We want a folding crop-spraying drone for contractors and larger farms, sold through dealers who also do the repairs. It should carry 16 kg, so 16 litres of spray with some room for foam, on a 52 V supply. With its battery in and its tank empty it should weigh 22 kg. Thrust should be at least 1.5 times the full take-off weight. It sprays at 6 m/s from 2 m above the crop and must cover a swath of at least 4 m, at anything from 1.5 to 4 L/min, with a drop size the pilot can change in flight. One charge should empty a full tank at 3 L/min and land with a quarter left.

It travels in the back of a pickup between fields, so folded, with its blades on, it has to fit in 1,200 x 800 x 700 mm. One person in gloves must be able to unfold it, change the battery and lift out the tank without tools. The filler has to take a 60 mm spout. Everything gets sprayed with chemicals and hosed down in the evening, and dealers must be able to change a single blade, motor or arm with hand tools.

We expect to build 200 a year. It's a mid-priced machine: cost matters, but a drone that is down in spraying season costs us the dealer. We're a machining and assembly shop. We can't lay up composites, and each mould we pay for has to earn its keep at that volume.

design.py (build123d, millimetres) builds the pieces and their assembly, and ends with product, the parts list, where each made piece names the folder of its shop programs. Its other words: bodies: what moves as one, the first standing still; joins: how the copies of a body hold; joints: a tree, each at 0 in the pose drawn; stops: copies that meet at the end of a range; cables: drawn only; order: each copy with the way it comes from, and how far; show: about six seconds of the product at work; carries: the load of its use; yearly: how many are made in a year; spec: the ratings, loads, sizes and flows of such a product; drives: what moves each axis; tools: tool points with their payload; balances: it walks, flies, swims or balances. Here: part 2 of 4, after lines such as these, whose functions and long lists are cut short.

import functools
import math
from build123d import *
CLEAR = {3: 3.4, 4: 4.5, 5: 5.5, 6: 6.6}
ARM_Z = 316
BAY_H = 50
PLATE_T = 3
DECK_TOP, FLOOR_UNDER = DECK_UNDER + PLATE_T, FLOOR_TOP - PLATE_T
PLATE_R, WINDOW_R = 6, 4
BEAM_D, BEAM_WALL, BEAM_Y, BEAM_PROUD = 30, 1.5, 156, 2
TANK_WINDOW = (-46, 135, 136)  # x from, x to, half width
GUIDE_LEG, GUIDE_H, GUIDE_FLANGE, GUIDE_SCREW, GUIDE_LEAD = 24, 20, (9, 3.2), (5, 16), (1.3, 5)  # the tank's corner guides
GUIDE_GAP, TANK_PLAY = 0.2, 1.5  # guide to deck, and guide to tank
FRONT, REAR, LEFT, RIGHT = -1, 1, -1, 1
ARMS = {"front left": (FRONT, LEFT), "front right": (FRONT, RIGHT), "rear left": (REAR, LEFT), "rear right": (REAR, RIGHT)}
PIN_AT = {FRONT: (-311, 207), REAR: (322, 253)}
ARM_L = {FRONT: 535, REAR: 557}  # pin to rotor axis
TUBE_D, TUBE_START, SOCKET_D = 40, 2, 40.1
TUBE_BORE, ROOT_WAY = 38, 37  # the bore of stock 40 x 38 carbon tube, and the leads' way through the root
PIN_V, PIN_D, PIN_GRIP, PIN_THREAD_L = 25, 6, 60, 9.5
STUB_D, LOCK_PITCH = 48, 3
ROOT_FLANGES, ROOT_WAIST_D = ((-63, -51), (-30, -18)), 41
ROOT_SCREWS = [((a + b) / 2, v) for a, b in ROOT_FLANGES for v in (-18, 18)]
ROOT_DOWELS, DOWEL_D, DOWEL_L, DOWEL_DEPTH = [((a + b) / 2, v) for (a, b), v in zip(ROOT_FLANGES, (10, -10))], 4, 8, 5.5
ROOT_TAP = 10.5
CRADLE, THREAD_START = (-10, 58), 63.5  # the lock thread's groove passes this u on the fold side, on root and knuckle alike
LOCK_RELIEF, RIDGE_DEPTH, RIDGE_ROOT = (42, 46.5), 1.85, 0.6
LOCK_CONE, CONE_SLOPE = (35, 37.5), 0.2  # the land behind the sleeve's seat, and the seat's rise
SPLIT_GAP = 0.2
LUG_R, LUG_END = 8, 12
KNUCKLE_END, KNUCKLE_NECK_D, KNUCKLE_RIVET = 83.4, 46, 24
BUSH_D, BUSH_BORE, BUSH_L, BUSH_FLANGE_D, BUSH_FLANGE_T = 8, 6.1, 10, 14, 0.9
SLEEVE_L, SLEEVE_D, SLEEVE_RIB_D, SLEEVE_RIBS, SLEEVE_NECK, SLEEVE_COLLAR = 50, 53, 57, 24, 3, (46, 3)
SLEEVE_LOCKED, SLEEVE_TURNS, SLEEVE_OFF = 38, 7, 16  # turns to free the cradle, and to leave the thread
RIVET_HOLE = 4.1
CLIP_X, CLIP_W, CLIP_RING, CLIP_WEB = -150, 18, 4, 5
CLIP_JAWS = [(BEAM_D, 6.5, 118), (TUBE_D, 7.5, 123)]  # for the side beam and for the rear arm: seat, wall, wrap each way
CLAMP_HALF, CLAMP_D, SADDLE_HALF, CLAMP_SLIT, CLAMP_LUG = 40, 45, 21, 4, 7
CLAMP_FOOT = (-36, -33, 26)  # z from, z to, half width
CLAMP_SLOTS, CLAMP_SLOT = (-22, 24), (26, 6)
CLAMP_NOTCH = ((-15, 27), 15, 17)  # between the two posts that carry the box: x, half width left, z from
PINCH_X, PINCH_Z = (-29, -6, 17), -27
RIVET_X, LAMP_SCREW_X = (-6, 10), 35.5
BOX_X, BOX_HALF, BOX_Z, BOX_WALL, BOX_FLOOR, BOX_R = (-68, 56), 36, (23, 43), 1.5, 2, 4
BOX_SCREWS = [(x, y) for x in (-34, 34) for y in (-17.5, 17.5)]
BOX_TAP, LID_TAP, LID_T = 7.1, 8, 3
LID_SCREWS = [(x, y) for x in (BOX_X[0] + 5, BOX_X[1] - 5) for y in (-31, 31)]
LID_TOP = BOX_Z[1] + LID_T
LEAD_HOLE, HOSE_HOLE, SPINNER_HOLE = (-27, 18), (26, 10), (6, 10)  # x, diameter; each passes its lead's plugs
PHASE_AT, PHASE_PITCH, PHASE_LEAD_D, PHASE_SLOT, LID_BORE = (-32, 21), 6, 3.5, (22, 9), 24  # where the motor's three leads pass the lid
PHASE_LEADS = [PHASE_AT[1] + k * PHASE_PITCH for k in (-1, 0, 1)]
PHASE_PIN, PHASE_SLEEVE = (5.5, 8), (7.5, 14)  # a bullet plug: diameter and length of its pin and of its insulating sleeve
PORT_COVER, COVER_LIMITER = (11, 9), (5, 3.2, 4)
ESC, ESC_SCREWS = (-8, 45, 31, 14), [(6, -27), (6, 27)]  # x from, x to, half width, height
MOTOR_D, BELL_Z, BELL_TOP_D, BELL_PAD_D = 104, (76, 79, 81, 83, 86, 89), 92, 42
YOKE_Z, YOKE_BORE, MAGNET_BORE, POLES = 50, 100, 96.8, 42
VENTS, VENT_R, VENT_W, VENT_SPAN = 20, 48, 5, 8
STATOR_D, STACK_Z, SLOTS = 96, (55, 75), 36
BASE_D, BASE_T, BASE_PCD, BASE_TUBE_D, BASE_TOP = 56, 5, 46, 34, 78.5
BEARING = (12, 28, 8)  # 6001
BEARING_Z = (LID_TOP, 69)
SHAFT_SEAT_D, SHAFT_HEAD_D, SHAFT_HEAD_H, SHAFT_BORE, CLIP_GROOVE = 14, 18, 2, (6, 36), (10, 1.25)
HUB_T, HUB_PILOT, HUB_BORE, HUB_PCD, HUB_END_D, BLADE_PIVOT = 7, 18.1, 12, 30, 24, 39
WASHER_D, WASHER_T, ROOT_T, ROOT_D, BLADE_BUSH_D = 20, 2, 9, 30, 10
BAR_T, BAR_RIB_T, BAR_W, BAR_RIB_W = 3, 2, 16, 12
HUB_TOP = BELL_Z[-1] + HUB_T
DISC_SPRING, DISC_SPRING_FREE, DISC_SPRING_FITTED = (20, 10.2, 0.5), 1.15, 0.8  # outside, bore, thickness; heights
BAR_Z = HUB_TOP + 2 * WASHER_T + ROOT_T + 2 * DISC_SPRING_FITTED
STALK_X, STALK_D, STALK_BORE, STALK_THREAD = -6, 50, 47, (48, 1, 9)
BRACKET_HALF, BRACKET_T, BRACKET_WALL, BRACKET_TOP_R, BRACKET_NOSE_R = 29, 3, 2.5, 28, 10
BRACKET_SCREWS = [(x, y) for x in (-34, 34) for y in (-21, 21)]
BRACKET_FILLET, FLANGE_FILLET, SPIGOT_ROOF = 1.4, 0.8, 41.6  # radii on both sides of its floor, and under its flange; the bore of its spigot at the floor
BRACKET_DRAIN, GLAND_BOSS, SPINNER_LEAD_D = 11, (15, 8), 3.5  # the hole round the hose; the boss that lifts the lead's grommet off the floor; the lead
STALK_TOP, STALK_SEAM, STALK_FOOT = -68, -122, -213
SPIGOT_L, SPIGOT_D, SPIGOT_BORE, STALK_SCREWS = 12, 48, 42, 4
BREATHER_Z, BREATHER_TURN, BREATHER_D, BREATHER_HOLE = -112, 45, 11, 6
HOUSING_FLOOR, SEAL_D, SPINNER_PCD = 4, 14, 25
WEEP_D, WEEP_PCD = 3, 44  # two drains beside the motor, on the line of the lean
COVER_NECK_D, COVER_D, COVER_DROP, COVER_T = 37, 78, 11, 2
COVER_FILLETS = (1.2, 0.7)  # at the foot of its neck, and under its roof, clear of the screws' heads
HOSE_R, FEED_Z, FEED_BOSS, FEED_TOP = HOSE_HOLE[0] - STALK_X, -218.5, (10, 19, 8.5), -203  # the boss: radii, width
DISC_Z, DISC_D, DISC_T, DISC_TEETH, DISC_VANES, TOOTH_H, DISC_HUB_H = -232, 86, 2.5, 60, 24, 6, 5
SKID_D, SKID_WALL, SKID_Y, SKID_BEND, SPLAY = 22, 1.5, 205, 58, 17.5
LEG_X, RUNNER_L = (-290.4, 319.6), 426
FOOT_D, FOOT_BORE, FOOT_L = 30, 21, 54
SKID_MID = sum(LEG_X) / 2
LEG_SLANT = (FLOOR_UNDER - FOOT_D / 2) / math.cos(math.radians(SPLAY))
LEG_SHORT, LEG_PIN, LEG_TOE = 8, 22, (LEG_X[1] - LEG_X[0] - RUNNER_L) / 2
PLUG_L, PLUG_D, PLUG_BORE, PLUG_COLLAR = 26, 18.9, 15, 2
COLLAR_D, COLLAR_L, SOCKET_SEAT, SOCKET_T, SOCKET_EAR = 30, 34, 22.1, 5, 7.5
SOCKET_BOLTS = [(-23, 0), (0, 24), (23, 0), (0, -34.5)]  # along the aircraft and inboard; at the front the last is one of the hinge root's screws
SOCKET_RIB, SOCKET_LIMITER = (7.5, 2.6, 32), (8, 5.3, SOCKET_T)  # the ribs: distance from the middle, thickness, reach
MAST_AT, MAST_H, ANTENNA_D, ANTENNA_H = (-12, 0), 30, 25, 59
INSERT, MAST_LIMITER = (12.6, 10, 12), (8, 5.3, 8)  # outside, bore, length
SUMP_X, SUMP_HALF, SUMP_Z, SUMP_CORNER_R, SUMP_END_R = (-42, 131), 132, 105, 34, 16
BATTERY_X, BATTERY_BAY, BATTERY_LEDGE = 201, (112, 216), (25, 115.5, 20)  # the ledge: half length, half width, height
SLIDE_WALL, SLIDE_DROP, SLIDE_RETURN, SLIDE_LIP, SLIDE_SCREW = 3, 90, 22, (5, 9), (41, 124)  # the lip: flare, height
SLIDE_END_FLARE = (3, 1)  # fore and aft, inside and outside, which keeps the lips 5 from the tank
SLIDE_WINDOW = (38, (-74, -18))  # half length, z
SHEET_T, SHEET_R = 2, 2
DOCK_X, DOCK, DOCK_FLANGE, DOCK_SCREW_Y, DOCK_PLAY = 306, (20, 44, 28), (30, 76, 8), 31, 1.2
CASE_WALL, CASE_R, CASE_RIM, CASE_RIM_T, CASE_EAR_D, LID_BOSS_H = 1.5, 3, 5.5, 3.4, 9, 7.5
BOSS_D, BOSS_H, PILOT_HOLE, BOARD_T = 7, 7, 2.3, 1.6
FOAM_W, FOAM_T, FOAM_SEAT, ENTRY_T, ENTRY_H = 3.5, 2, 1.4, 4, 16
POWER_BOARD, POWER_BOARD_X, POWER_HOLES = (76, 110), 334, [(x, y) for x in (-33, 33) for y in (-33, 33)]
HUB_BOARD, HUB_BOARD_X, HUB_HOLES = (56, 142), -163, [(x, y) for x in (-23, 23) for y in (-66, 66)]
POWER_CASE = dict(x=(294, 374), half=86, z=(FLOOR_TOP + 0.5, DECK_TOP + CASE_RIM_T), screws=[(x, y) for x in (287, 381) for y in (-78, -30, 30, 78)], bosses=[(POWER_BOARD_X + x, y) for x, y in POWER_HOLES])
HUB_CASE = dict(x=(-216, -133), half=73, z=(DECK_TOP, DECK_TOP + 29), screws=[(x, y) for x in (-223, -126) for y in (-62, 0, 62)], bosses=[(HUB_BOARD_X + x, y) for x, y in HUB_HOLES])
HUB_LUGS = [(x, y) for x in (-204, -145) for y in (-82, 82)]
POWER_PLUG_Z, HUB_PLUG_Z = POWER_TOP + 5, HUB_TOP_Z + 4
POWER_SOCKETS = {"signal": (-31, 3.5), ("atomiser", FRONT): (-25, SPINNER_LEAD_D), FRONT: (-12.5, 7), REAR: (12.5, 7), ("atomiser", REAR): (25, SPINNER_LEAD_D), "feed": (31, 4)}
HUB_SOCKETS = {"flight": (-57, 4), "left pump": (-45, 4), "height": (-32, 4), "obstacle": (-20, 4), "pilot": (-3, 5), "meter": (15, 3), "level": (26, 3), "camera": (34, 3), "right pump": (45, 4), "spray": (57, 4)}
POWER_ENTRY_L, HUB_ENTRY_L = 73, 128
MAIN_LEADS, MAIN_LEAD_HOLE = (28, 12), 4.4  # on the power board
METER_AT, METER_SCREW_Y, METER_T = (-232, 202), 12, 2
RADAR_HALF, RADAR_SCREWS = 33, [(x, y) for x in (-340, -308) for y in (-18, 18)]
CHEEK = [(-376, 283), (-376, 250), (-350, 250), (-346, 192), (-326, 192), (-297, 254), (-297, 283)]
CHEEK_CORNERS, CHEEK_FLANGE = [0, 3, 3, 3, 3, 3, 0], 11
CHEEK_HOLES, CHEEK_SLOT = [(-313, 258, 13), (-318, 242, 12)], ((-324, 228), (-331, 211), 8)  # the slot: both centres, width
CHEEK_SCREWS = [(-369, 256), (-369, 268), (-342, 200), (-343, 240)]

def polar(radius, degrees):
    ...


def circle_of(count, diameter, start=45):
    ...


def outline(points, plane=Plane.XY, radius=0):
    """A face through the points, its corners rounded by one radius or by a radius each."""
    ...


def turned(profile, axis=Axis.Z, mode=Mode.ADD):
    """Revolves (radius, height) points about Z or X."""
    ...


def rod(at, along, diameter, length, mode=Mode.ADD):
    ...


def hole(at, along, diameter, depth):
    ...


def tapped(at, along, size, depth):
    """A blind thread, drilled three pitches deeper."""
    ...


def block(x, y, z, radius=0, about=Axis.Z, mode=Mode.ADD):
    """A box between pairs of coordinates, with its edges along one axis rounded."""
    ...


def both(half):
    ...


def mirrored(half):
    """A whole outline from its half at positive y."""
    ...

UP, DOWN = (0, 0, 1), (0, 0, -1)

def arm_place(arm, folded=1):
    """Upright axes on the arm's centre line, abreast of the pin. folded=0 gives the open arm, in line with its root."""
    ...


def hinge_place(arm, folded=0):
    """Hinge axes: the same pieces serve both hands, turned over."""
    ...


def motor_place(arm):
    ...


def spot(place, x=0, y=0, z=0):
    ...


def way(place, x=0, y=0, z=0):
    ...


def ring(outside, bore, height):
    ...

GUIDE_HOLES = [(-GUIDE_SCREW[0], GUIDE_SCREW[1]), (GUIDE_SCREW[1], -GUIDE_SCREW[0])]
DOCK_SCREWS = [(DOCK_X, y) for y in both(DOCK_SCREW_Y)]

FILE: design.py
def make_antenna_mast():
    """Stands on the deck under two of the hinge root's screws, which bear on metal limiters; the antenna's M10 stud screws into its insert."""
    screws = ROOT_SCREWS[2:]
    with BuildPart() as mast:
        with BuildSketch():
            with Locations(*screws):
                Circle(8)
            with Locations(MAST_AT):
                Circle(14)
            make_hull()
        extrude(amount=MAST_LIMITER[2])
        with Locations(MAST_AT):
            Cylinder(12, MAST_H, align=(Align.CENTER, Align.CENTER, Align.MIN))
        with Locations((*MAST_AT, MAST_H - 6)):
            Cone(12, 16, 4, align=(Align.CENTER, Align.CENTER, Align.MIN))
        rod((*MAST_AT, MAST_H - 2), UP, 32, 2)
        with Locations(*screws):
            Hole(MAST_LIMITER[0] / 2 + 0.2, MAST_LIMITER[2])
        hole((*MAST_AT, MAST_H), DOWN, INSERT[0] + 0.4, INSERT[2])
        hole((*MAST_AT, 4), UP, 8, MAST_H)
        block((MAST_AT[0] - 22, MAST_AT[0]), both(3), (4, 18), 2.5, Axis.X, Mode.SUBTRACT)  # the aerial lead leaves here
    return mast.part


def angle_bracket(width, flange, drop, thick):
    """A sheet folded down at y = 0, on a radius of its thickness: the flange lies under z = 0 toward +y, the leg hangs with its outer face on y = 0."""
    corners = [(flange, 0), (0, 0), (0, -drop), (thick, -drop), (thick, -thick), (flange, -thick)]
    extrude(outline(corners, Plane.YZ, [0, 2 * thick, 0, 0, thick, 0]), width / 2, both=True)


def guide_corner(inset, radius, z, reach=GUIDE_LEG):
    """A square that stands in from the corner of the tank's window, rounded at that corner."""
    return outline([(inset, inset), (reach, inset), (reach, reach), (inset, reach)], Plane.XY.offset(z), [radius, 0, 0, 0])


def make_tank_guide():
    """Lines a corner of the deck's window, and is screwed under the deck, at z = 0. The four lead the sump in, centre it, keep its wall off the deck's edge,
    and pass the load's surge to the deck"""
    (width, thick), (flare, lead), top = GUIDE_FLANGE, GUIDE_LEAD, PLATE_T - 0.3
    face, radius, bottom = SUMP_X[0] - TANK_WINDOW[0] - TANK_PLAY, SUMP_END_R + TANK_PLAY, top - GUIDE_H
    with BuildPart() as guide:
        extrude(guide_corner(GUIDE_GAP, WINDOW_R, bottom), GUIDE_H, dir=UP)
        extrude(guide_corner(-width, 2 * width, -thick), thick, dir=UP)
        loft([guide_corner(face - out, radius + out, z, 2 * GUIDE_LEG) for out, z in ((0, bottom), (0, top - lead), (flare, top))], ruled=True, mode=Mode.SUBTRACT)
        for x, y in GUIDE_HOLES:
            hole((x, y, 0), DOWN, CLEAR[3], thick)
    return guide.part


def battery_bay(out, z, flare=0, end_flare=0):
    x, y = BATTERY_BAY[0] / 2 + out + end_flare, BATTERY_BAY[1] / 2 + out + flare
    return outline(mirrored([(-x, y), (x, y)]), Plane.XY.offset(z), WINDOW_R + out + flare)


def make_battery_slide():
    """One side of the battery's bay, hung in the deck by two ears. Its returns guide the pack fore and aft, and its lips lead it in"""
    (flare, rise), (ear_x, ear_y), side = SLIDE_LIP, SLIDE_SCREW, BATTERY_BAY[1] / 2
    with BuildPart() as slide:
        loft([battery_bay(SLIDE_WALL, -SLIDE_DROP), battery_bay(SLIDE_WALL, 0), battery_bay(SLIDE_WALL, rise, flare, SLIDE_END_FLARE[1])], ruled=True)
        for x in both(ear_x):
            block((x - 10, x + 10), (side - 5, ear_y + 6), (0, SLIDE_WALL), 3)
            hole((x, ear_y, 0), UP, CLEAR[3], SLIDE_WALL)
        loft([battery_bay(1.5, -SLIDE_DROP), battery_bay(0, 4 - SLIDE_DROP), battery_bay(0, 0), battery_bay(0, rise, flare, SLIDE_END_FLARE[0])], ruled=True, mode=Mode.SUBTRACT)
        block(both(side), (-2 * side, side - SLIDE_RETURN), both(SLIDE_DROP), mode=Mode.SUBTRACT)
        block(both(BATTERY_LEDGE[0] + 2), (0, ear_y), (0, rise), mode=Mode.SUBTRACT)
        block(both(SLIDE_WINDOW[0]), (0, ear_y), SLIDE_WINDOW[1], 14, Axis.Y, Mode.SUBTRACT)
    return slide.part


METER_BRACKET = (40, 22, FLOOR_UNDER - METER_AT[1] + 12, 14)  # width, flange, drop, screw from the leg


def make_meter_bracket():
    width, flange, drop, screw = METER_BRACKET
    with BuildPart() as bracket:
        angle_bracket(width, flange, drop, METER_T)
        for x in both(METER_SCREW_Y):
            hole((x, screw, 0), DOWN, CLEAR[3], METER_T)
            hole((x, 0, 12 - drop), (0, 1, 0), CLEAR[3], METER_T)
    return bracket.part


def make_radar_cheek(side):
    """A pierced cheek under the nose, its flange folded inward; the pair takes both radars between them."""
    outer, x0, x1, low = RADAR_HALF + SHEET_T, CHEEK[0][0], CHEEK[-1][0], CHEEK[0][1]
    section = [(outer, low), (outer, FLOOR_UNDER), (CHEEK_FLANGE, FLOOR_UNDER), (CHEEK_FLANGE, FLOOR_UNDER - SHEET_T), (RADAR_HALF, FLOOR_UNDER - SHEET_T), (RADAR_HALF, low)]
    with BuildPart() as cheek:
        extrude(outline([(side * y, z) for y, z in section], Plane.YZ.offset(x0), [0, SHEET_R + SHEET_T, 0, 0, SHEET_R, 0]), x1 - x0, dir=(1, 0, 0))
        extrude(outline(CHEEK, Plane.XZ.offset(-side * RADAR_HALF), CHEEK_CORNERS), SHEET_T, dir=(0, side, 0))
        for x, z, diameter in CHEEK_HOLES + [(*p, CLEAR[3]) for p in CHEEK_SCREWS]:
            hole((x, 0, z), (0, side, 0), diameter, outer)
        with BuildSketch(Plane.XZ):
            SlotArc(Edge.make_line(*CHEEK_SLOT[:2]), CHEEK_SLOT[2])
        extrude(amount=outer, both=True, mode=Mode.SUBTRACT)
        for x, y in RADAR_SCREWS:
            hole((x, y, FLOOR_UNDER), DOWN, CLEAR[3], SHEET_T)
    return cheek.part


def make_left_radar_cheek():
    return make_radar_cheek(LEFT)


def make_right_radar_cheek():
    return make_radar_cheek(RIGHT)


# ---- Skids

def skid_place(side):
    """On the runner's centre line, midway between the legs, with z up the plane of the legs."""
    return Pos(SKID_MID, side * SKID_Y, FOOT_D / 2) * Rot(side * SPLAY, 0, 0)


def make_leg():
    """From the toe at the origin along +x, then up."""
    top = LEG_SLANT - LEG_SHORT
    with BuildPart() as leg:
        with BuildLine(Plane.XZ):
            FilletPolyline((0, 0), (LEG_TOE, 0), (LEG_TOE, top), radius=SKID_BEND)
        with BuildSketch(Plane.YZ):
            Circle(SKID_D / 2)
            Circle(SKID_D / 2 - SKID_WALL, mode=Mode.SUBTRACT)
        sweep()
        hole((LEG_TOE, -SKID_D, LEG_SLANT - LEG_PIN), (0, 1, 0), 4, 2 * SKID_D)
    return leg.part


def make_runner():
    return ring(SKID_D, SKID_D - 2 * SKID_WALL, RUNNER_L - PLUG_COLLAR * 2)


PLUG_PROFILE = [(PLUG_D / 2 - 0.5, PLUG_L + PLUG_COLLAR), (PLUG_D / 2, PLUG_L + PLUG_COLLAR - 0.5), (PLUG_D / 2, PLUG_COLLAR), (SKID_D / 2, PLUG_COLLAR),
                (SKID_D / 2, 0), (PLUG_D / 2, 0), (PLUG_D / 2, 0.5 - PLUG_L), (PLUG_D / 2 - 0.5, -PLUG_L)]


def make_skid_plug():
    """Bonded into a leg and the runner, under the foot sleeve"""
    with BuildPart() as plug:
        turned(PLUG_PROFILE + [(PLUG_BORE / 2, -PLUG_L), (PLUG_BORE / 2, PLUG_L + PLUG_COLLAR)])
    return plug.part


def make_foot_sleeve():
    return ring(FOOT_D, FOOT_BORE, FOOT_L)


SOCKET_FACE, SOCKET_GATE = Plane.XY.rotated((SPLAY, 0, 0)), max(SOCKET_BOLTS)[0] + SOCKET_EAR - 0.3


def socket_flange(inset):
    return SOCKET_FACE * offset(outline(SOCKET_BOLTS), SOCKET_EAR - inset, mode=Mode.PRIVATE)


def socket_rib(x):
    """A gusset from the collar to the outboard ear."""
    _, thick, reach = SOCKET_RIB
    ends = ((SOCKET_FACE.offset(1 - SOCKET_T), thick, reach), (Plane.XY.offset(3 - COLLAR_L), thick - 0.6, COLLAR_D / 2 - 1))
    return loft([outline([(x - t / 2, -y), (x + t / 2, -y), (x + t / 2, -10), (x - t / 2, -10)], plane) for plane, t, y in ends], mode=Mode.PRIVATE)


def leg_socket_blank():
    """Z is the leg's axis; the flange leans by the splay and lies against the floor. Bolts on both sides of the leg take the splay's moment."""
    drop = SOCKET_T / math.cos(math.radians(SPLAY))
    faces, ribs = [socket_flange(0), Pos(0, 0, -drop) * socket_flange(0.07)], [socket_rib(x) for x in both(SOCKET_RIB[0])]
    with BuildPart() as socket:
        turned([(0, 8), (COLLAR_D / 2 + 0.5, 8), (COLLAR_D / 2, -COLLAR_L), (0, -COLLAR_L)])
        split(bisect_by=SOCKET_FACE, keep=Keep.BOTTOM)
        loft(faces)
        add(ribs)
        split(bisect_by=Plane.YZ.offset(SOCKET_GATE), keep=Keep.BOTTOM)  # a flat for the gate
        turned([(0, 8), (SKID_D / 2 + 0.8, 8), (SKID_D / 2 + 0.6, 2.5 - LEG_SHORT), (SKID_D / 2 - 2, 2.5 - LEG_SHORT), (SKID_D / 2 - 2, -LEG_SHORT), (SOCKET_SEAT / 2 - 0.6, -LEG_SHORT),
                (SOCKET_SEAT / 2 - 0.3, -COLLAR_L), (0, -COLLAR_L)], mode=Mode.SUBTRACT)
    return socket.part


def make_leg_socket():
    blank = leg_socket_blank()
    with BuildPart() as socket:
        add(blank)
        hole((0, 0, -LEG_SHORT), DOWN, SOCKET_SEAT, COLLAR_L)
        for x, y in SOCKET_BOLTS:
            hole(SOCKET_FACE.from_local_coords((x, y, 1)), -SOCKET_FACE.z_dir, SOCKET_LIMITER[0], SOCKET_T + 2)
        hole((0, -COLLAR_D, -LEG_PIN), (0, 1, 0), 4, 2 * COLLAR_D)
    return socket.part


# ---- Arm hinge

def ridge_groove():
    """One turn of the lock thread's groove, about X, starting on the fold side at x = 0."""
    radius, over = STUB_D / 2, 0.2
    mouth = RIDGE_ROOT / 2 + (RIDGE_DEPTH + over) * math.tan(math.radians(30))
    section = outline([(radius + over, -mouth), (radius + over, mouth), (radius - RIDGE_DEPTH, RIDGE_ROOT / 2), (radius - RIDGE_DEPTH, -RIDGE_ROOT / 2)], Plane.XZ)
    turn = Solid.sweep(section.face(), Wire([Edge.make_helix(LOCK_PITCH, LOCK_PITCH, radius)]), is_frenet=True)
    return Plane((0, 0, 0), x_dir=(0, 1, 0), z_dir=(1, 0, 0)) * turn


def cone_radius(u):
    return STUB_D / 2 + (LOCK_RELIEF[0] - u) * CONE_SLOPE


# The sleeve's seat and the thread's relief, half on the root and half on the knuckle
SEAT_PROFILE = [(cone_radius(LOCK_CONE[1]), LOCK_CONE[0]), (cone_radius(LOCK_CONE[1]), LOCK_CONE[1]), (STUB_D / 2, LOCK_RELIEF[0]),
                (STUB_D / 2 - 2, LOCK_RELIEF[0]), (STUB_D / 2 - 2, LOCK_RELIEF[1]), (STUB_D / 2, LOCK_RELIEF[1])]
STUB_PROFILE = [(STUB_D / 2, ROOT_FLANGES[1][1]), (STUB_D / 2, LOCK_CONE[0])] + SEAT_PROFILE + [(STUB_D / 2, CRADLE[1] - 1), (STUB_D / 2 - 1, CRADLE[1])]
ROOT_BORE = [(SOCKET_D / 2 + 0.5, CRADLE[1]), (SOCKET_D / 2, CRADLE[1] - 0.5), (SOCKET_D / 2, ROOT_FLANGES[1][1]), (ROOT_WAY / 2, ROOT_FLANGES[1][1]), (ROOT_WAY / 2, ROOT_FLANGES[0][0])]


def make_hinge_root():
    """Two square flanges between deck and floor, then a stub cut back to a half shell that cradles the open arm. Its end carries the M48 x 3 lock thread,
    in step with the knuckle's; two dowels in the deck and one in the floor set the two in line. Both faces have both holes, since it serves either hand turned over."""
    with BuildPart() as root:
        for span in ROOT_FLANGES:
            block(span, both(BAY_H / 2), both(BAY_H / 2))
        rod((ROOT_FLANGES[0][1], 0, 0), (1, 0, 0), ROOT_WAIST_D, ROOT_FLANGES[1][0] - ROOT_FLANGES[0][1])
        turned([(0, ROOT_FLANGES[1][1])] + STUB_PROFILE + [(0, CRADLE[1])], Axis.X)
        turned([(0, CRADLE[1])] + ROOT_BORE + [(0, ROOT_FLANGES[0][0])], Axis.X, Mode.SUBTRACT)
        block((CRADLE[0], CRADLE[1] + 1), (0, BAY_H), both(BAY_H), mode=Mode.SUBTRACT)
        groove = ridge_groove()
        for k in range(5):
            add(Pos(THREAD_START - (k + 2) * LOCK_PITCH, 0, 0) * groove, mode=Mode.SUBTRACT)
        for w in (-1, 1):
            for u, v in ROOT_SCREWS:
                tapped((u, v, w * BAY_H / 2), (0, 0, -w), 5, ROOT_TAP)
            for u, v in ROOT_DOWELS:
                hole((u, v, w * BAY_H / 2), (0, 0, -w), DOWEL_D, DOWEL_DEPTH)
                add(Solid.make_cone(DOWEL_D / 2, 0, 0.3 * DOWEL_D, Plane((u, v, w * (BAY_H / 2 - DOWEL_DEPTH)), z_dir=(0, 0, -w))), mode=Mode.SUBTRACT)
    return root.part


KNUCKLE_PROFILE = [(KNUCKLE_NECK_D / 2, LUG_END), (KNUCKLE_NECK_D / 2, LOCK_CONE[0])] + SEAT_PROFILE + [(STUB_D / 2, KNUCKLE_END - 1.5), (STUB_D / 2 - 1.5, KNUCKLE_END)]
LUG = [(LUG_END, SPLIT_GAP), (LUG_END, PIN_V + LUG_R), (-LUG_R, PIN_V + LUG_R), (-LUG_R, PIN_V - 4), (1, SPLIT_GAP)]
LUG_CORNERS = [0, 0, LUG_R, LUG_R, 0]


def make_knuckle():
    """The arm's root: a socket with the lock thread, the other half shell, and a lug for the pin."""
    with BuildPart() as knuckle:
        turned([(0, LUG_END)] + KNUCKLE_PROFILE + [(0, KNUCKLE_END)], Axis.X)
        block((0, CRADLE[1] + 0.5), (-STUB_D, SPLIT_GAP), both(STUB_D), mode=Mode.SUBTRACT)
        extrude(outline(LUG, radius=LUG_CORNERS), STUB_D / 2, both=True)
        turned([(0, -LUG_R), (SOCKET_D / 2, -LUG_R), (SOCKET_D / 2, KNUCKLE_END - 0.5), (SOCKET_D / 2 + 0.5, KNUCKLE_END), (0, KNUCKLE_END)], Axis.X, Mode.SUBTRACT)
        hole((0, PIN_V, -STUB_D / 2), UP, BUSH_D, STUB_D)
        hole((KNUCKLE_RIVET, 0, 0), (0, 1, 0), RIVET_HOLE, STUB_D)
    return knuckle.part


BUSH_PROFILE = [(BUSH_D / 2 - 0.3, -BUSH_L), (BUSH_D / 2 + 0.04, 0.6 - BUSH_L), (BUSH_D / 2 + 0.04, 0), (BUSH_FLANGE_D / 2, 0), (BUSH_FLANGE_D / 2, BUSH_FLANGE_T)]


def make_hinge_bush():
    with BuildPart() as bush:
        turned(BUSH_PROFILE + [(BUSH_BORE / 2, BUSH_FLANGE_T), (BUSH_BORE / 2, -BUSH_L)])
    return bush.part


SLEEVE_CONE = [(cone_radius(SLEEVE_LOCKED), 0), (STUB_D / 2, LOCK_RELIEF[0] - SLEEVE_LOCKED)]

def make_lock_sleeve():
    """A fluted nut on the knuckle, open at z = 0. Screwed toward the frame, its coned mouth wedges cradle and knuckle on the tube, which takes up the play
    and holds the nut by friction; its neck squeezes the seal."""
    neck, (collar, step) = SLEEVE_L - SLEEVE_NECK, SLEEVE_COLLAR
    with BuildPart() as sleeve:
        turned(SLEEVE_CONE[::-1] + [(SLEEVE_RIB_D / 2, 0), (SLEEVE_RIB_D / 2, 3), (SLEEVE_D / 2 + 0.2, 4), (SLEEVE_D / 2 - 0.3, SLEEVE_L - 1), (SLEEVE_D / 2 - 1.3, SLEEVE_L), (collar / 2, SLEEVE_L),
                                    (collar / 2 - 0.2, SLEEVE_L + step), (TUBE_D / 2 + 0.3, SLEEVE_L + step), (TUBE_D / 2 + 0.3, neck), (STUB_D / 2, neck)])
        with BuildSketch(Plane.XY.offset(3)):
            with PolarLocations(SLEEVE_RIB_D / 2 - 1.9, SLEEVE_RIBS):
                Rectangle(3.4, 4.2)
        extrude(amount=neck - 4, taper=0.6)
    return sleeve.part


def clip_place(side):
    arm = "front left" if side == LEFT else "front right"
    return hinge_place(arm, 1) * Pos(CLIP_X - PIN_AT[FRONT][0], 0, 0) * Plane.YZ.location


def clip_seats():
    """Where the side beam and the folded rear arm pass the front arm, across the clip."""
    local = clip_place(LEFT).inverse()
    beam = spot(local, spot(clip_place(LEFT)).X, -BEAM_Y, ARM_Z).X
    return beam, spot(local * arm_place("rear left")).X


def clip_blank():
    beam, rear = clip_seats()
    with BuildSketch() as blank:
        Circle(TUBE_D / 2 + CLIP_RING)
        with Locations(((beam + rear) / 2, 0)):
            Rectangle(beam - rear, CLIP_WEB)
        for at, (seat, wall, wrap) in zip((beam, rear), CLIP_JAWS):
            bore = seat / 2 - 0.2
            reach, lip = polar(2 * bore, 180 - wrap)
            with Locations((at, 0)):
                Circle(bore + wall)
                Circle(bore, mode=Mode.SUBTRACT)
            add(outline([(at, 0), (at + math.copysign(reach, at), -lip), (at + math.copysign(2 * bore, at), 0), (at + math.copysign(reach, at), lip)]), mode=Mode.SUBTRACT)
        Circle(SOCKET_D / 2 + 0.05, mode=Mode.SUBTRACT)
    return blank.sketch


def make_arm_clip():
    """TPU of 64 Shore D, bonded on the front arm. Its jaws spring over the side beam (55 N) and the rear arm (65 N; wet, 35 N, which is 1.6 g), and keep both arms folded"""
    with BuildPart() as clip:
        extrude(clip_blank(), CLIP_W, dir=UP, taper=0.6)
    return clip.part


CLAMP_SIDE_HOLES = [(x, RIVET_HOLE) for x in RIVET_X] + [(LAMP_SCREW_X, CLEAR[3])]


def tube_holes(arm):
    """Each hole's x, its way out from the axis, and its diameter. The knuckle's rivet stands MOTOR_LEAN round from the clamp's, which sets the rotor's lean."""
    toward_fold = way(motor_place(arm).inverse() * hinge_place(arm, 1), y=1)
    holes = [(KNUCKLE_RIVET - ARM_L[ARMS[arm][0]], toward_fold, RIVET_HOLE)]
    holes += [(x, Vector(0, side, 0), diameter) for x, diameter in CLAMP_SIDE_HOLES for side in (LEFT, RIGHT)]
    return holes + [(x, Vector(out), diameter) for (x, diameter), out in ((LEAD_HOLE, UP), (HOSE_HOLE, DOWN), (SPINNER_HOLE, DOWN))]


def tube_start(arm):
    return TUBE_START - ARM_L[ARMS[arm][0]]


def arm_tube(arm):
    """Stock roll-wrapped carbon tube, which its supplier cuts, drills in one jig and lacquers; in motor axes. The lacquer keeps the fibres off the aluminium."""
    start = tube_start(arm)
    with BuildPart() as tube:
        turned([(TUBE_BORE / 2, start), (TUBE_D / 2, start), (TUBE_D / 2, CLAMP_HALF), (TUBE_BORE / 2, CLAMP_HALF)], Axis.X)
        for x, out, diameter in tube_holes(arm):
            hole((x, 0, 0), out, diameter, TUBE_D)
    return tube.part


def make_front_left_arm_tube():
    return arm_tube("front left")


def make_front_right_arm_tube():
    return arm_tube("front right")


def make_rear_left_arm_tube():
    return arm_tube("rear left")


def make_rear_right_arm_tube():
    return arm_tube("rear right")


# ---- Motor unit

def clamp_section():
    """The extrusion, closed at the bottom: a ring with a flat saddle above and two footed lugs below."""
    foot_under, foot_top, foot_half = CLAMP_FOOT
    saddle = outline(mirrored([(8, SADDLE_HALF), (BOX_Z[0], SADDLE_HALF)]))
    lugs = outline(mirrored([(-15, CLAMP_LUG), (foot_top, CLAMP_LUG), (foot_top, foot_half), (foot_under, foot_half)]), radius=[0, 1, 1, 1, 1, 1, 1, 0])
    with BuildSketch() as section:
        Circle(CLAMP_D / 2)
        add([saddle, lugs], rotation=90)
        Circle(SOCKET_D / 2, mode=Mode.SUBTRACT)
    return section.sketch


def make_motor_clamp():
    with BuildPart() as clamp:
        extrude(Plane.YZ * clamp_section(), CLAMP_HALF, both=True)
        block(both(CLAMP_HALF), both(CLAMP_SLIT / 2), (CLAMP_FOOT[0], 0), mode=Mode.SUBTRACT)
        with BuildSketch(Plane.XZ):
            with Locations(*[(x, -1) for x in CLAMP_SLOTS]):
                SlotOverall(*CLAMP_SLOT, rotation=90)
        extrude(amount=CLAMP_D, both=True, mode=Mode.SUBTRACT)
        for side in (LEFT, RIGHT):
            block(CLAMP_NOTCH[0], sorted((side * CLAMP_NOTCH[1], side * CLAMP_D)), (CLAMP_NOTCH[2], CLAMP_D), CLAMP_SLOT[1] / 2, Axis.Y, Mode.SUBTRACT)
        for x, diameter in CLAMP_SIDE_HOLES:
            hole((x, -CLAMP_D, 0), (0, 1, 0), diameter, 2 * CLAMP_D)
        for x in PINCH_X:
            hole((x, 0, PINCH_Z), (0, 1, 0), CLEAR[4], CLAMP_LUG)
            hole((x, 0, PINCH_Z), (0, -1, 0), 4, CLAMP_LUG)
        hole((LEAD_HOLE[0], 0, 0), UP, LEAD_HOLE[1], CLAMP_D)
        for x, diameter in (HOSE_HOLE, SPINNER_HOLE):
            hole((x, 0, 0), DOWN, diameter, CLAMP_D)
        for x, y in BOX_SCREWS:
            tapped((x, y, BOX_Z[0]), DOWN, 4, BOX_TAP)
        for x, y in BRACKET_SCREWS:
            hole((x, y, CLAMP_FOOT[0]), UP, CLEAR[3], CLAMP_FOOT[1] - CLAMP_FOOT[0])
    return clamp.part


def box_outline():
    return outline([(BOX_X[0], -BOX_HALF), (BOX_X[1], -BOX_HALF), (BOX_X[1], BOX_HALF), (BOX_X[0], BOX_HALF)], radius=BOX_R)


def box_pocket():
    """The room for the controller, which leaves a post in each corner."""
    (x0, x1), y, post = (BOX_X[0] + BOX_WALL, BOX_X[1] - BOX_WALL), BOX_HALF - BOX_WALL, 8
    return outline(mirrored([(x0, y - post), (x0 + post, y - post), (x0 + post, y), (x1 - post, y), (x1 - post, y - post), (x1, y - post)]), radius=[4.5, 2.5, 4.5, 4.5, 2.5, 4.5] * 2)


def make_controller_box():
    with BuildPart() as box:
        extrude(Plane.XY.offset(BOX_Z[0]) * box_outline(), BOX_Z[1] - BOX_Z[0], dir=UP)
        extrude(Plane.XY.offset(BOX_Z[0] + BOX_FLOOR) * box_pocket(), BOX_Z[1], dir=UP, mode=Mode.SUBTRACT)
        for x, y, diameter in [(*p, CLEAR[4]) for p in BOX_SCREWS] + [(*p, CLEAR[3]) for p in ESC_SCREWS] + [(LEAD_HOLE[0], 0, LEAD_HOLE[1])]:
            hole((x, y, BOX_Z[0]), UP, diameter, BOX_FLOOR)
        for x, y in LID_SCREWS:
            tapped((x, y, BOX_Z[1]), DOWN, 3, LID_TAP)
    return box.part


def lid_blank():
    with BuildSketch() as blank:
        add(box_outline())
        Circle(LID_BORE / 2, mode=Mode.SUBTRACT)
        for points, size in ((LID_SCREWS, 3), (circle_of(4, BASE_PCD), 4)):
            with Locations(*points):
                Circle(CLEAR[size] / 2, mode=Mode.SUBTRACT)
        with Locations(PHASE_AT):
            SlotOverall(*PHASE_SLOT, rotation=90, mode=Mode.SUBTRACT)
        with Locations((LID_SCREWS[0][0] + 1, 0)):  # the controller's set-up port
            SlotOverall(24, 5, rotation=90, mode=Mode.SUBTRACT)
    return blank.sketch


def make_box_lid():
    with BuildPart() as lid:
        extrude(lid_blank(), LID_T, dir=UP)
    return lid.part


def make_port_cover():
    """A bridge across the lid's inboard end, under two of its screws, which bear on metal limiters."""
    width, height = PORT_COVER
    with BuildPart() as cover:
        block(both(width / 2 - 0.5), both(BOX_HALF), (0, COVER_LIMITER[2]), 3)
        extrude(outline([(-26, 0), (26, 0), (24, height), (-24, height)], Plane.YZ, [0, 0, 3, 3]), width / 2 - 0.5, both=True)
        block(both(width / 2 - 2.2), both(22), (0, height - 2), mode=Mode.SUBTRACT)
        for _, y in LID_SCREWS[:2]:
            hole((0, y, 0), UP, COVER_LIMITER[0] + 0.4, height)
    return cover.part


BASE_PROFILE = [(BASE_TUBE_D / 2 - 0.5, BASE_TOP), (BASE_TUBE_D / 2, BASE_TOP - 0.5), (BASE_TUBE_D / 2, STACK_Z[0]), (BASE_TUBE_D / 2 + 2, STACK_Z[0]), (BASE_TUBE_D / 2 + 2, LID_TOP + BASE_T),
                (BASE_D / 2, LID_TOP + BASE_T), (BASE_D / 2, LID_TOP)]
BASE_BORE = [(BEARING[1] / 2 + 0.5, LID_TOP), (BEARING[1] / 2, LID_TOP + 0.5), (BEARING[1] / 2, BEARING_Z[1] + BEARING[2]), (LID_BORE / 2, BEARING_Z[1] + BEARING[2]), (LID_BORE / 2, BASE_TOP)]


def make_motor_base():
    """Carries the stator outside and both 6001 bearings in a K7 bore, under a lip that takes the thrust"""
    with BuildPart() as base:
        turned(BASE_PROFILE + BASE_BORE)
        for x, y in circle_of(4, BASE_PCD):
            hole((x, y, LID_TOP), UP, 4, BASE_T)
    return base.part


SPACER = (BEARING[1] - 0.2, 25, BEARING_Z[1] - BEARING_Z[0] - BEARING[2])
INNER_SPACER = (15, BEARING[0] + 0.2, SPACER[2])


def make_bearing_spacer():
    return ring(*SPACER)


def make_inner_spacer():
    """Faced with the outer one. It backs the upper inner ring while the shaft is pressed in, so that no force goes through the balls"""
    return ring(*INNER_SPACER)


SHAFT_FOOT, SHAFT_SHOULDER = LID_TOP - 4, BEARING_Z[1] + BEARING[2]
JOURNAL_D, SHAFT_FIT_D = BEARING[0] + 0.005, SHAFT_SEAT_D + 0.03  # k5 in the bearings, s6 in the bell
SHAFT_PROFILE = [(BEARING[0] / 2 - 0.5, SHAFT_FOOT), (JOURNAL_D / 2, SHAFT_FOOT + 0.5), (JOURNAL_D / 2, SHAFT_SHOULDER), (SHAFT_SEAT_D / 2 - 0.3, SHAFT_SHOULDER), (SHAFT_FIT_D / 2, SHAFT_SHOULDER + 1),
                 (SHAFT_FIT_D / 2, BELL_Z[-1]), (SHAFT_HEAD_D / 2, BELL_Z[-1]), (SHAFT_HEAD_D / 2, BELL_Z[-1] + SHAFT_HEAD_H)]


def make_motor_shaft():
    """Pressed into the bell; its head pilots the hub, which shuts it in, and a clip under the lower bearing carries the lift"""
    with BuildPart() as shaft:
        turned([(0, SHAFT_FOOT)] + SHAFT_PROFILE + [(0, SHAFT_PROFILE[-1][1])])
        add(Pos(0, 0, LID_TOP - CLIP_GROOVE[1]) * ring(BEARING[0] + 1, *CLIP_GROOVE), mode=Mode.SUBTRACT)
        hole((0, 0, SHAFT_FOOT), UP, *SHAFT_BORE)
    return shaft.part


BELL_TOP = [(BELL_PAD_D / 2, BELL_Z[5]), (BELL_PAD_D / 2, BELL_Z[4]), (BELL_TOP_D / 2, BELL_Z[4]), (MOTOR_D / 2, BELL_Z[2]), (MOTOR_D / 2, BELL_Z[1])]
BELL_SPIGOT = [(YOKE_BORE / 2 - 0.4, BELL_Z[0]), (YOKE_BORE / 2 - 0.03, BELL_Z[0] + 0.4), (YOKE_BORE / 2 - 0.03, BELL_Z[1]), (MOTOR_D / 2, BELL_Z[1])]
BELL_BORE = [(YOKE_BORE / 2 - 2, BELL_Z[0]), (YOKE_BORE / 2 - 2, BELL_Z[3]), (SHAFT_SEAT_D / 2, BELL_Z[3]), (SHAFT_SEAT_D / 2, BELL_Z[5])]


def vent_slots():
    with BuildSketch() as slots:
        for k in range(VENTS):
            SlotArc(Edge.make_circle(VENT_R, start_angle=360 / VENTS * k - VENT_SPAN / 2, end_angle=360 / VENTS * k + VENT_SPAN / 2), VENT_W)
    return slots.sketch


def make_motor_bell():
    with BuildPart() as bell:
        turned(BELL_TOP + BELL_SPIGOT[-2::-1] + BELL_BORE)
        extrude(Plane.XY.offset(BELL_Z[1] + 1) * vent_slots(), 10, dir=UP, mode=Mode.SUBTRACT)
        for x, y in circle_of(4, HUB_PCD):
            hole((x, y, BELL_Z[3]), UP, 4, BELL_Z[5] - BELL_Z[3])
    return bell.part


def dog_bone(waist, middle=0):
    with BuildSketch() as shape:
        with Locations((-BLADE_PIVOT, 0), (BLADE_PIVOT, 0)):
            Circle(HUB_END_D / 2)
        Rectangle(2 * BLADE_PIVOT, waist)
        if middle:
            Circle(middle / 2)
        fillet(shape.vertices().filter_by(lambda v: abs(abs(v.Y) - waist / 2) < 0.01), 6)
    return shape.sketch


def make_prop_hub():
    with BuildPart() as hub:
        extrude(dog_bone(BAR_W + 2, BELL_PAD_D), HUB_T, dir=UP)
        Hole(HUB_BORE / 2)
        hole((0, 0, 0), UP, HUB_PILOT, SHAFT_HEAD_H)
        with Locations(*circle_of(4, HUB_PCD)):
            Hole(CLEAR[4] / 2)
        with Locations((-BLADE_PIVOT, 0), (BLADE_PIVOT, 0)):
            Hole(3)
    return hub.part


def bar_rib():
    with BuildSketch() as rib:
        SlotCenterToCenter(2 * BLADE_PIVOT, BAR_RIB_W)
    return rib.sketch


def make_prop_bar():
    with BuildPart() as bar:
        extrude(dog_bone(BAR_W), BAR_T, dir=UP)
        extrude(bar_rib(), BAR_T + BAR_RIB_T, dir=UP)
        with Locations((-BLADE_PIVOT, 0), (BLADE_PIVOT, 0)):
            Hole(CLEAR[6] / 2)
    return bar.part


BLADE_BUSH = (BLADE_BUSH_D, 6.2, BAR_Z - HUB_TOP)


def make_blade_bush():
    """The bolt draws the bar down solid on it. Only the springs' 220 N press the blade: 0.6 N m, which holds it folded and lets its spin straighten it"""
    return ring(*BLADE_BUSH)


# ---- Atomiser

def teardrop(z, radius, nose):
    """A circle round the stalk, drawn out to a smaller one round the hose."""
    slope = math.degrees(math.acos((radius - nose) / HOSE_R))
    (a, b), (c, d) = polar(radius, slope), polar(nose, slope)
    with BuildSketch(Plane((STALK_X, 0, z))) as shape:
        with BuildLine():
            ThreePointArc((a, b), (-radius, 0), (a, -b))
            Line((a, -b), (HOSE_R + c, -d))
            ThreePointArc((HOSE_R + c, -d), (HOSE_R + nose, 0), (HOSE_R + c, d))
            Line((HOSE_R + c, d), (a, b))
        make_face()
    return shape.sketch


BRACKET_FLOOR = STALK_TOP + BRACKET_WALL
GLAND_TOP = BRACKET_FLOOR + GLAND_BOSS[1]


def make_atomiser_bracket():
    """A flanged cup under the motor clamp, with a nose for the hose and a threaded spigot for the stalk. Its floor roofs the stalk:
    what runs in from the clamp's slit or the arm leaves round the hose, outside the stalk, and the lead goes down through a raised boss."""
    top, spigot, (lead_x, lead_hole) = CLAMP_FOOT[0], STALK_TOP - STALK_THREAD[2], SPINNER_HOLE
    with BuildPart() as bracket:
        block(both(CLAMP_HALF), both(BRACKET_HALF), (top - BRACKET_T, top), 5)
        loft([teardrop(top - BRACKET_T, BRACKET_TOP_R, BRACKET_NOSE_R), teardrop(STALK_TOP, STALK_D / 2, BRACKET_NOSE_R - 1.5)])
        fillet(bracket.faces().filter_by(Plane.XY).sort_by(Axis.Z)[1].inner_wires()[0].edges(), FLANGE_FILLET)
        rod((STALK_X, 0, spigot), UP, STALK_THREAD[0], STALK_THREAD[2])
        loft([teardrop(top, BRACKET_TOP_R - BRACKET_WALL, BRACKET_NOSE_R - BRACKET_WALL), teardrop(BRACKET_FLOOR, STALK_D / 2 - BRACKET_WALL, BRACKET_NOSE_R - 1.5 - BRACKET_WALL)], mode=Mode.SUBTRACT)
        add(Solid.make_cone(SPIGOT_ROOF / 2 + 0.4, SPIGOT_ROOF / 2, STALK_THREAD[2], Plane((STALK_X, 0, spigot))), mode=Mode.SUBTRACT)
        add(Solid.make_cone(GLAND_BOSS[0] / 2, GLAND_BOSS[0] / 2 - 0.3, GLAND_BOSS[1], Plane((lead_x, 0, BRACKET_FLOOR))))
        fillet(bracket.faces().filter_by(Plane.XY).filter_by_position(Axis.Z, BRACKET_FLOOR - 0.1, BRACKET_FLOOR + 0.1).edges(), BRACKET_FILLET)
        fillet(bracket.edges().filter_by(GeomType.CIRCLE).filter_by_position(Axis.Z, STALK_TOP - 0.1, STALK_TOP + 0.1).filter_by(lambda e: abs(e.radius - SPIGOT_ROOF / 2) < 0.01), BRACKET_FILLET)
        add(Solid.make_cone(lead_hole / 2 + 0.2, lead_hole / 2, GLAND_TOP - STALK_TOP, Plane((lead_x, 0, STALK_TOP))), mode=Mode.SUBTRACT)
        hole((HOSE_HOLE[0], 0, STALK_TOP), UP, BRACKET_DRAIN, BRACKET_WALL + BRACKET_FILLET)
        for x, y in BRACKET_SCREWS:
            hole((x, y, top), DOWN, CLEAR[3], BRACKET_T)
    return bracket.part


STALK_END, STALK_SCREW_Z = STALK_SEAM - SPIGOT_L, STALK_SEAM - SPIGOT_L / 2
STALK_PROFILE = [(SPIGOT_D / 2 - 0.5, STALK_END), (SPIGOT_D / 2 - 0.05, STALK_END + 0.5), (SPIGOT_D / 2 - 0.05, STALK_SEAM), (STALK_D / 2, STALK_SEAM), (STALK_D / 2, STALK_TOP)]
STALK_INSIDE = [(STALK_BORE / 2, STALK_TOP), (STALK_BORE / 2, STALK_SEAM + 3), (SPIGOT_BORE / 2, STALK_SEAM + 3), (SPIGOT_BORE / 2, STALK_END)]


def make_stalk():
    with BuildPart() as stalk:
        turned(STALK_PROFILE + STALK_INSIDE)
        hole((0, 0, STALK_TOP), DOWN, STALK_THREAD[0], STALK_THREAD[2] + 2)
        for x, y in circle_of(STALK_SCREWS, 2):
            hole((0, 0, STALK_SCREW_Z), (x, y, 0), 3, STALK_D)
        hole((0, 0, BREATHER_Z), (*polar(1, BREATHER_TURN), 0), BREATHER_HOLE, STALK_D)
    return stalk.part


HOUSING_BORE = [(SPIGOT_D / 2 + 0.2, STALK_SEAM), (SPIGOT_D / 2, STALK_SEAM - 0.2), (SPIGOT_D / 2, STALK_FOOT + HOUSING_FLOOR), (SEAL_D / 2, STALK_FOOT + HOUSING_FLOOR), (SEAL_D / 2, STALK_FOOT)]


def make_atomiser_housing():
    with BuildPart() as housing:
        turned([(STALK_D / 2 - 1, STALK_FOOT), (STALK_D / 2, STALK_FOOT + 1), (STALK_D / 2, STALK_SEAM)] + HOUSING_BORE)
        for x, y in circle_of(STALK_SCREWS, 2):
            hole((0, 0, STALK_SCREW_Z), (x, y, 0), CLEAR[3], STALK_D)
        for y in both(SPINNER_PCD / 2):
            hole((0, y, STALK_FOOT), UP, CLEAR[3], HOUSING_FLOOR)
        for y in both(WEEP_PCD / 2):
            hole((0, y, STALK_FOOT), UP, WEEP_D, HOUSING_FLOOR)
    return housing.part


COVER_TOP = STALK_FOOT - COVER_DROP


def disc_cover(feed):
    """Stands still over the disc. The feed elbow screws into its neck and jets at the shaft, so that the liquid reaches the disc's middle."""
    neck, rim, (inner, outer, width), (foot, roof) = COVER_NECK_D / 2, COVER_D / 2, FEED_BOSS, COVER_FILLETS
    section = [(4, STALK_FOOT), (neck - 0.4, STALK_FOOT), (neck, COVER_TOP), (rim, COVER_TOP), (rim, COVER_TOP - COVER_T), (neck - COVER_T, COVER_TOP - COVER_T),
               (neck - COVER_T - 0.4, STALK_FOOT - COVER_T), (4, STALK_FOOT - COVER_T)]
    with BuildPart() as cover:
        revolve(outline(section, Plane.XZ, [0, 0, foot, 0, 0, foot + COVER_T, roof, 0]), Axis.Z)
        block((inner, neck - 1), both(width / 2), (FEED_Z, STALK_FOOT - 1))
        rod((inner, 0, FEED_Z), (1, 0, 0), width, neck - 1 - inner)
        block((neck - 1, outer), both(width / 2), (COVER_TOP, STALK_FOOT))
        hole((inner, 0, FEED_Z), (1, 0, 0), feed, outer - inner)
        for y in both(SPINNER_PCD / 2):
            hole((0, y, STALK_FOOT), DOWN, CLEAR[3], COVER_T)
    return cover.part


def make_disc_cover():
    return disc_cover(5)


def flatted(diameter, flat, z, mode):
    """A round with one flat, for the disc's drive."""
    with BuildSketch(Plane.XY.offset(z[0])) as shape:
        Circle(diameter / 2)
        with Locations((flat + diameter, 0)):
            Rectangle(2 * diameter, 2 * diameter, mode=Mode.SUBTRACT)
    extrude(shape.sketch, z[1] - z[0], dir=UP, mode=mode)


def make_spray_disc():
    """Turns clockwise, seen from above. Vanes throw the liquid through a ring of teeth, which break it into drops."""
    rim, under = DISC_D / 2, DISC_Z - DISC_T
    with BuildPart() as disc:
        turned([(0, DISC_Z + DISC_HUB_H), (5.3, DISC_Z + DISC_HUB_H), (5.5, DISC_Z), (rim, DISC_Z), (rim - 0.6, under - 4), (rim - 2.4, under - 4), (rim - 2.7, under), (0, under)])
        with BuildSketch(Plane.XY.offset(DISC_Z)):
            with PolarLocations(rim - 1.7, DISC_TEETH):
                Rectangle(3, 2.2)
        extrude(amount=TOOTH_H, taper=2)
        with BuildSketch(Plane.XY.offset(DISC_Z)):
            with PolarLocations(26, DISC_VANES):
                Rectangle(22, 1.4, rotation=20)
        extrude(amount=2.5)
        flatted(5.1, 2.05, (under, DISC_Z + DISC_HUB_H), Mode.SUBTRACT)
    return disc.part


# ---- Boards and their cases

def make_board(size, screws, leads=()):
    with BuildPart() as board:
        block(both(size[0] / 2), both(size[1] / 2), (0, BOARD_T))
        with Locations(*screws):
            Hole(1.6)
        for x, y in leads:
            hole((x, y, 0), UP, MAIN_LEAD_HOLE, BOARD_T)
    return board.part


def make_power_board():
    return make_board(POWER_BOARD, POWER_HOLES, [(MAIN_LEADS[0], y) for y in both(MAIN_LEADS[1])])


def make_hub_board():
    return make_board(HUB_BOARD, HUB_HOLES)


def case_outline(case, out, z=0):
    (x0, x1), half = case["x"], case["half"] + out
    return outline(mirrored([(x0 - out, half), (x1 + out, half)]), Plane.XY.offset(z), CASE_R + out)


def case_rim(case):
    with BuildSketch() as rim:
        add(case_outline(case, CASE_RIM))
        with Locations(*case["screws"]):
            Circle(CASE_EAR_D / 2)
    return rim.sketch


# Where the leads come in: on the wall's inner face, with z pointing into the case
POWER_ENTRIES = [Plane((POWER_BOARD_X, side * POWER_CASE["half"], POWER_PLUG_Z), (1, 0, 0), (0, -side, 0)).location for side in (LEFT, RIGHT)]
HUB_ENTRY = Plane((HUB_CASE["x"][0], 0, HUB_PLUG_Z), (0, 1, 0), (1, 0, 0)).location


def entry_outline(length, out):
    x, y = length / 2 + out, ENTRY_H / 2 + out
    return outline(mirrored([(-x, y), (x, y)]), radius=CASE_R + out)


def case_tub(case, entries, length):
    """A tub with bosses for its board, a rebate in its rim for the gasket, and a frame round each opening that passes the leads' plugs."""
    (bottom, top), rim = case["z"], case_rim(case)
    with BuildPart() as tub:
        extrude(case_outline(case, CASE_WALL, bottom), top - bottom, dir=UP)
        extrude(Plane.XY.offset(top) * rim, CASE_RIM_T, dir=DOWN)
        extrude(case_outline(case, 0, bottom + CASE_WALL), top - bottom, dir=UP, mode=Mode.SUBTRACT)
        extrude(case_outline(case, FOAM_W, top), FOAM_SEAT, dir=DOWN, mode=Mode.SUBTRACT)
        for x, y in case["bosses"]:
            rod((x, y, bottom), UP, BOSS_D, BOSS_H)
            hole((x, y, bottom + CASE_WALL), UP, PILOT_HOLE, BOSS_H)
        for entry in entries:
            extrude(entry * Pos(0, 0, -CASE_WALL / 2) * entry_outline(length, CASE_WALL), ENTRY_T + CASE_WALL / 2)
            extrude(entry * entry_outline(length, 0), ENTRY_T, mode=Mode.SUBTRACT)
            extrude(entry * entry_outline(length, -CASE_WALL), -CASE_WALL, mode=Mode.SUBTRACT)
    return tub.part


def make_power_case():
    """Hangs in the deck by its rim, under the hatch"""
    tub = case_tub(POWER_CASE, POWER_ENTRIES, POWER_ENTRY_L)
    with BuildPart() as case:
        add(tub)
        for x, y in POWER_CASE["screws"]:
            hole((x, y, DECK_TOP), UP, CLEAR[3], CASE_RIM_T)
    return case.part


def make_hub_case():
    """Stands on the deck by four lugs"""
    tub, top = case_tub(HUB_CASE, [HUB_ENTRY], HUB_ENTRY_L), HUB_CASE["z"][1]
    with BuildPart() as case:
        add(tub)
        for x, y in HUB_CASE["screws"]:
            rod((x, y, top), DOWN, BOSS_D - 1, LID_BOSS_H)
            hole((x, y, top), DOWN, PILOT_HOLE, LID_BOSS_H)
        for x, y in HUB_LUGS:
            block((x - 5, x + 5), sorted((math.copysign(HUB_CASE["half"] + 0.5, y), y + math.copysign(4, y))), (DECK_TOP, DECK_TOP + 3))
            hole((x, y, DECK_TOP), UP, CLEAR[3], 3)
    return case.part


def case_lid(case):
    rim = case_rim(case)
    with BuildSketch() as lid:
        add(rim)
        with Locations(*case["screws"]):
            Circle(CLEAR[3] / 2, mode=Mode.SUBTRACT)
    return lid.sketch


def make_hub_lid():
    with BuildPart() as lid:
        extrude(case_lid(HUB_CASE), SHEET_T, dir=UP)
    return lid.part


def hatch_blank():
    lid = case_lid(POWER_CASE)
    with BuildSketch() as blank:
        add(lid)
        with Locations((DOCK_X, 0)):
            RectangleRounded(DOCK[0] + 1, DOCK[1] + 1, WINDOW_R, mode=Mode.SUBTRACT)
        with Locations(*DOCK_SCREWS):
            Circle(CLEAR[3] / 2, mode=Mode.SUBTRACT)
    return blank.sketch


def make_power_hatch():
    """Carries the battery plug. It lifts 100 mm on the loops of its three leads, and lays every socket of the power board open"""
    with BuildPart() as hatch:
        extrude(hatch_blank(), SHEET_T, dir=UP)
    return hatch.part


def case_gasket(case):
    with BuildPart() as gasket:
        extrude(case_outline(case, FOAM_W - 0.2), FOAM_T, dir=UP)
        extrude(case_outline(case, 0.2), FOAM_T, dir=UP, mode=Mode.SUBTRACT)
    return gasket.part


def make_power_gasket():
    return case_gasket(POWER_CASE)


def make_hub_gasket():
    return case_gasket(HUB_CASE)


def make_plug_gasket():
    with BuildPart() as gasket:
        block(both(DOCK_FLANGE[0] / 2 - 1.2), both(DOCK_FLANGE[1] / 2 - 1.2), (0, FOAM_T), 3)
        block(both(DOCK[0] / 2 + 0.2), both(DOCK[1] / 2 + 0.2), (0, FOAM_T), 4, mode=Mode.SUBTRACT)
        for y in both(DOCK_SCREW_Y):
            hole((0, y, 0), UP, CLEAR[3], FOAM_T)
    return gasket.part


def cable_entry(length, sockets):
    """A rubber block that grips and seals the leads. A knife cut from each hole to the edge lets it go on after the plugs have passed; the cuts are left out"""
    with BuildPart() as entry:
        extrude(entry_outline(length, 0.3), ENTRY_T, dir=UP)
        for x, diameter in sockets.values():
            hole((x, 0, 0), UP, diameter, ENTRY_T)
    return entry.part


def make_power_entry():
    return cable_entry(POWER_ENTRY_L, POWER_SOCKETS)


def make_hub_entry():
    return cable_entry(HUB_ENTRY_L, HUB_SOCKETS)


# ---- Standard parts

def socket(across, top, depth):
    with BuildSketch(Plane.XY.offset(top)) as key:
        RegularPolygon(across / 2, 6, major_radius=False)
    extrude(key.sketch, depth, dir=DOWN, mode=Mode.SUBTRACT)


def shank(size, length):
    return [(0, -length), (size / 2, -length), (size / 2, 0)]


def make_cap_screw(size, length):
    """ISO 4762"""
    head, key = {3: (5.5, 2.5), 4: (7, 3), 5: (8.5, 4), 6: (10, 5)}[size]
    with BuildPart() as screw:
        turned(shank(size, length) + [(head / 2, 0), (head / 2, size), (0, size)])
        socket(key, size, 0.55 * size)
    return screw.part


def make_button_screw(size, length):
    """ISO 7380"""
    head, key, height = 1.9 * size, {3: 2, 4: 2.5, 5: 3}[size], 0.55 * size
    with BuildPart() as screw:
        turned(shank(size, length) + [(head / 2, 0), (0.44 * head, 0.5 * height), (0.25 * head, height), (0, height)])
        socket(key, height, 0.6 * height)
    return screw.part


def make_hinge_pin():
    """ISO 7379 shoulder screw"""
    with BuildPart() as pin:
        turned(shank(5, PIN_GRIP + PIN_THREAD_L)[:-1] + [(2.5, -PIN_GRIP), (PIN_D / 2 - 0.02, -PIN_GRIP), (PIN_D / 2 - 0.02, 0), (5, 0), (5, 4), (4.5, 4.5), (0, 4.5)])
        socket(3, 4.5, 2.5)
    return pin.part


def make_tapping_screw(length):
    with BuildPart() as screw:
        turned([(0, -length), (0.3, -length), (1.45, 2.3 - length), (1.45, 0), (2.75, 0), (2.75, 1.4), (1.8, 2.4), (0, 2.4)])
        block(both(1.4), both(0.35), (1.2, 2.4), mode=Mode.SUBTRACT)
        block(both(0.35), both(1.4), (1.2, 2.4), mode=Mode.SUBTRACT)
    return screw.part


def make_nut(size, across, height, collar=0):
    """ISO 10511 with its collar, ISO 4035 without"""
    with BuildPart() as nut:
        with BuildSketch():
            RegularPolygon(across / 2, 6, major_radius=False)
        extrude(amount=height)
        if collar:
            turned([(0, height), (0.47 * across, height), (0.4 * across, height + collar), (0, height + collar)])
        Hole(size / 2)
    return nut.part


def make_blade_spring():
    """DIN 2093 C 20, as fitted. Two lie face to face: they give 100 to 260 N while the stack scatters, swells or wears by 0.5 mm either way"""
    outside, bore, thick = DISC_SPRING
    with BuildPart() as spring:
        turned([(bore / 2, DISC_SPRING_FITTED), (bore / 2, DISC_SPRING_FITTED - thick), (outside / 2, 0), (outside / 2, thick)])
    return spring.part


def make_dowel():
    """ISO 2338"""
    with BuildPart() as dowel:
        rod((0, 0, 0), UP, DOWEL_D, DOWEL_L)
        chamfer(dowel.edges().filter_by(GeomType.CIRCLE), 0.4)
    return dowel.part

def make_blind_rivet(grip):
    """As set: the shank has swollen into its hole, and bulged behind the tube's wall."""
    with BuildPart() as rivet:
        turned([(1, -grip - 2.5), (2.7, -grip - 2), (2.7, -grip - 0.2), (RIVET_HOLE / 2, -grip - 0.1), (RIVET_HOLE / 2, 0), (4, 0), (3, 0.9), (1, 1.2)])
    return rivet.part


def make_spring_pin():
    return ring(4, 2.4, 28)  # as squeezed in its hole, without its slit


def make_phase_grommet():
    """Flanged over the lid and beaded under it; it grips and seals the motor's three leads. It is slit, and goes on after their plugs have passed the slot"""
    length, width = PHASE_SLOT
    with BuildPart() as grommet:
        for grow, z in ((1.6, (-LID_T - 1.5, -LID_T)), (0.6, (-LID_T, 0)), (3, (0, 1.5))):
            with BuildSketch(Plane.XY.offset(z[0])):
                SlotOverall(length + grow, width + grow, rotation=90)
            extrude(amount=z[1] - z[0])
        for y in PHASE_LEADS:
            hole((0, y - PHASE_AT[1], LID_T), DOWN, PHASE_LEAD_D, 3 * LID_T)
    return grommet.part


def make_phase_plug():
    """Soldered on its lead at the bench, and pushed home by hand until its sleeve meets the controller, at x = 0"""
    (diameter, length), (sleeve, back) = PHASE_PIN, PHASE_SLEEVE
    with BuildPart() as plug:
        turned([(0, length), (diameter / 2 - 1, length), (diameter / 2, length - 1.5), (diameter / 2, 0), (sleeve / 2, 0), (sleeve / 2, 2 - back), (sleeve / 2 - 1.2, -back), (0, -back)], Axis.X)
    return plug.part


def make_stalk_grommet():
    """A slit stopper that seals the atomiser's lead in the bracket's boss"""
    bore, lead = SPINNER_HOLE[1] / 2, SPINNER_LEAD_D / 2
    with BuildPart() as grommet:
        turned([(lead, -6), (bore - 0.3, -6), (bore + 0.5, -5), (bore + 0.5, 0), (bore + 2, 0), (bore + 2, 1), (lead + 1, 3), (lead, 3)])
    return grommet.part
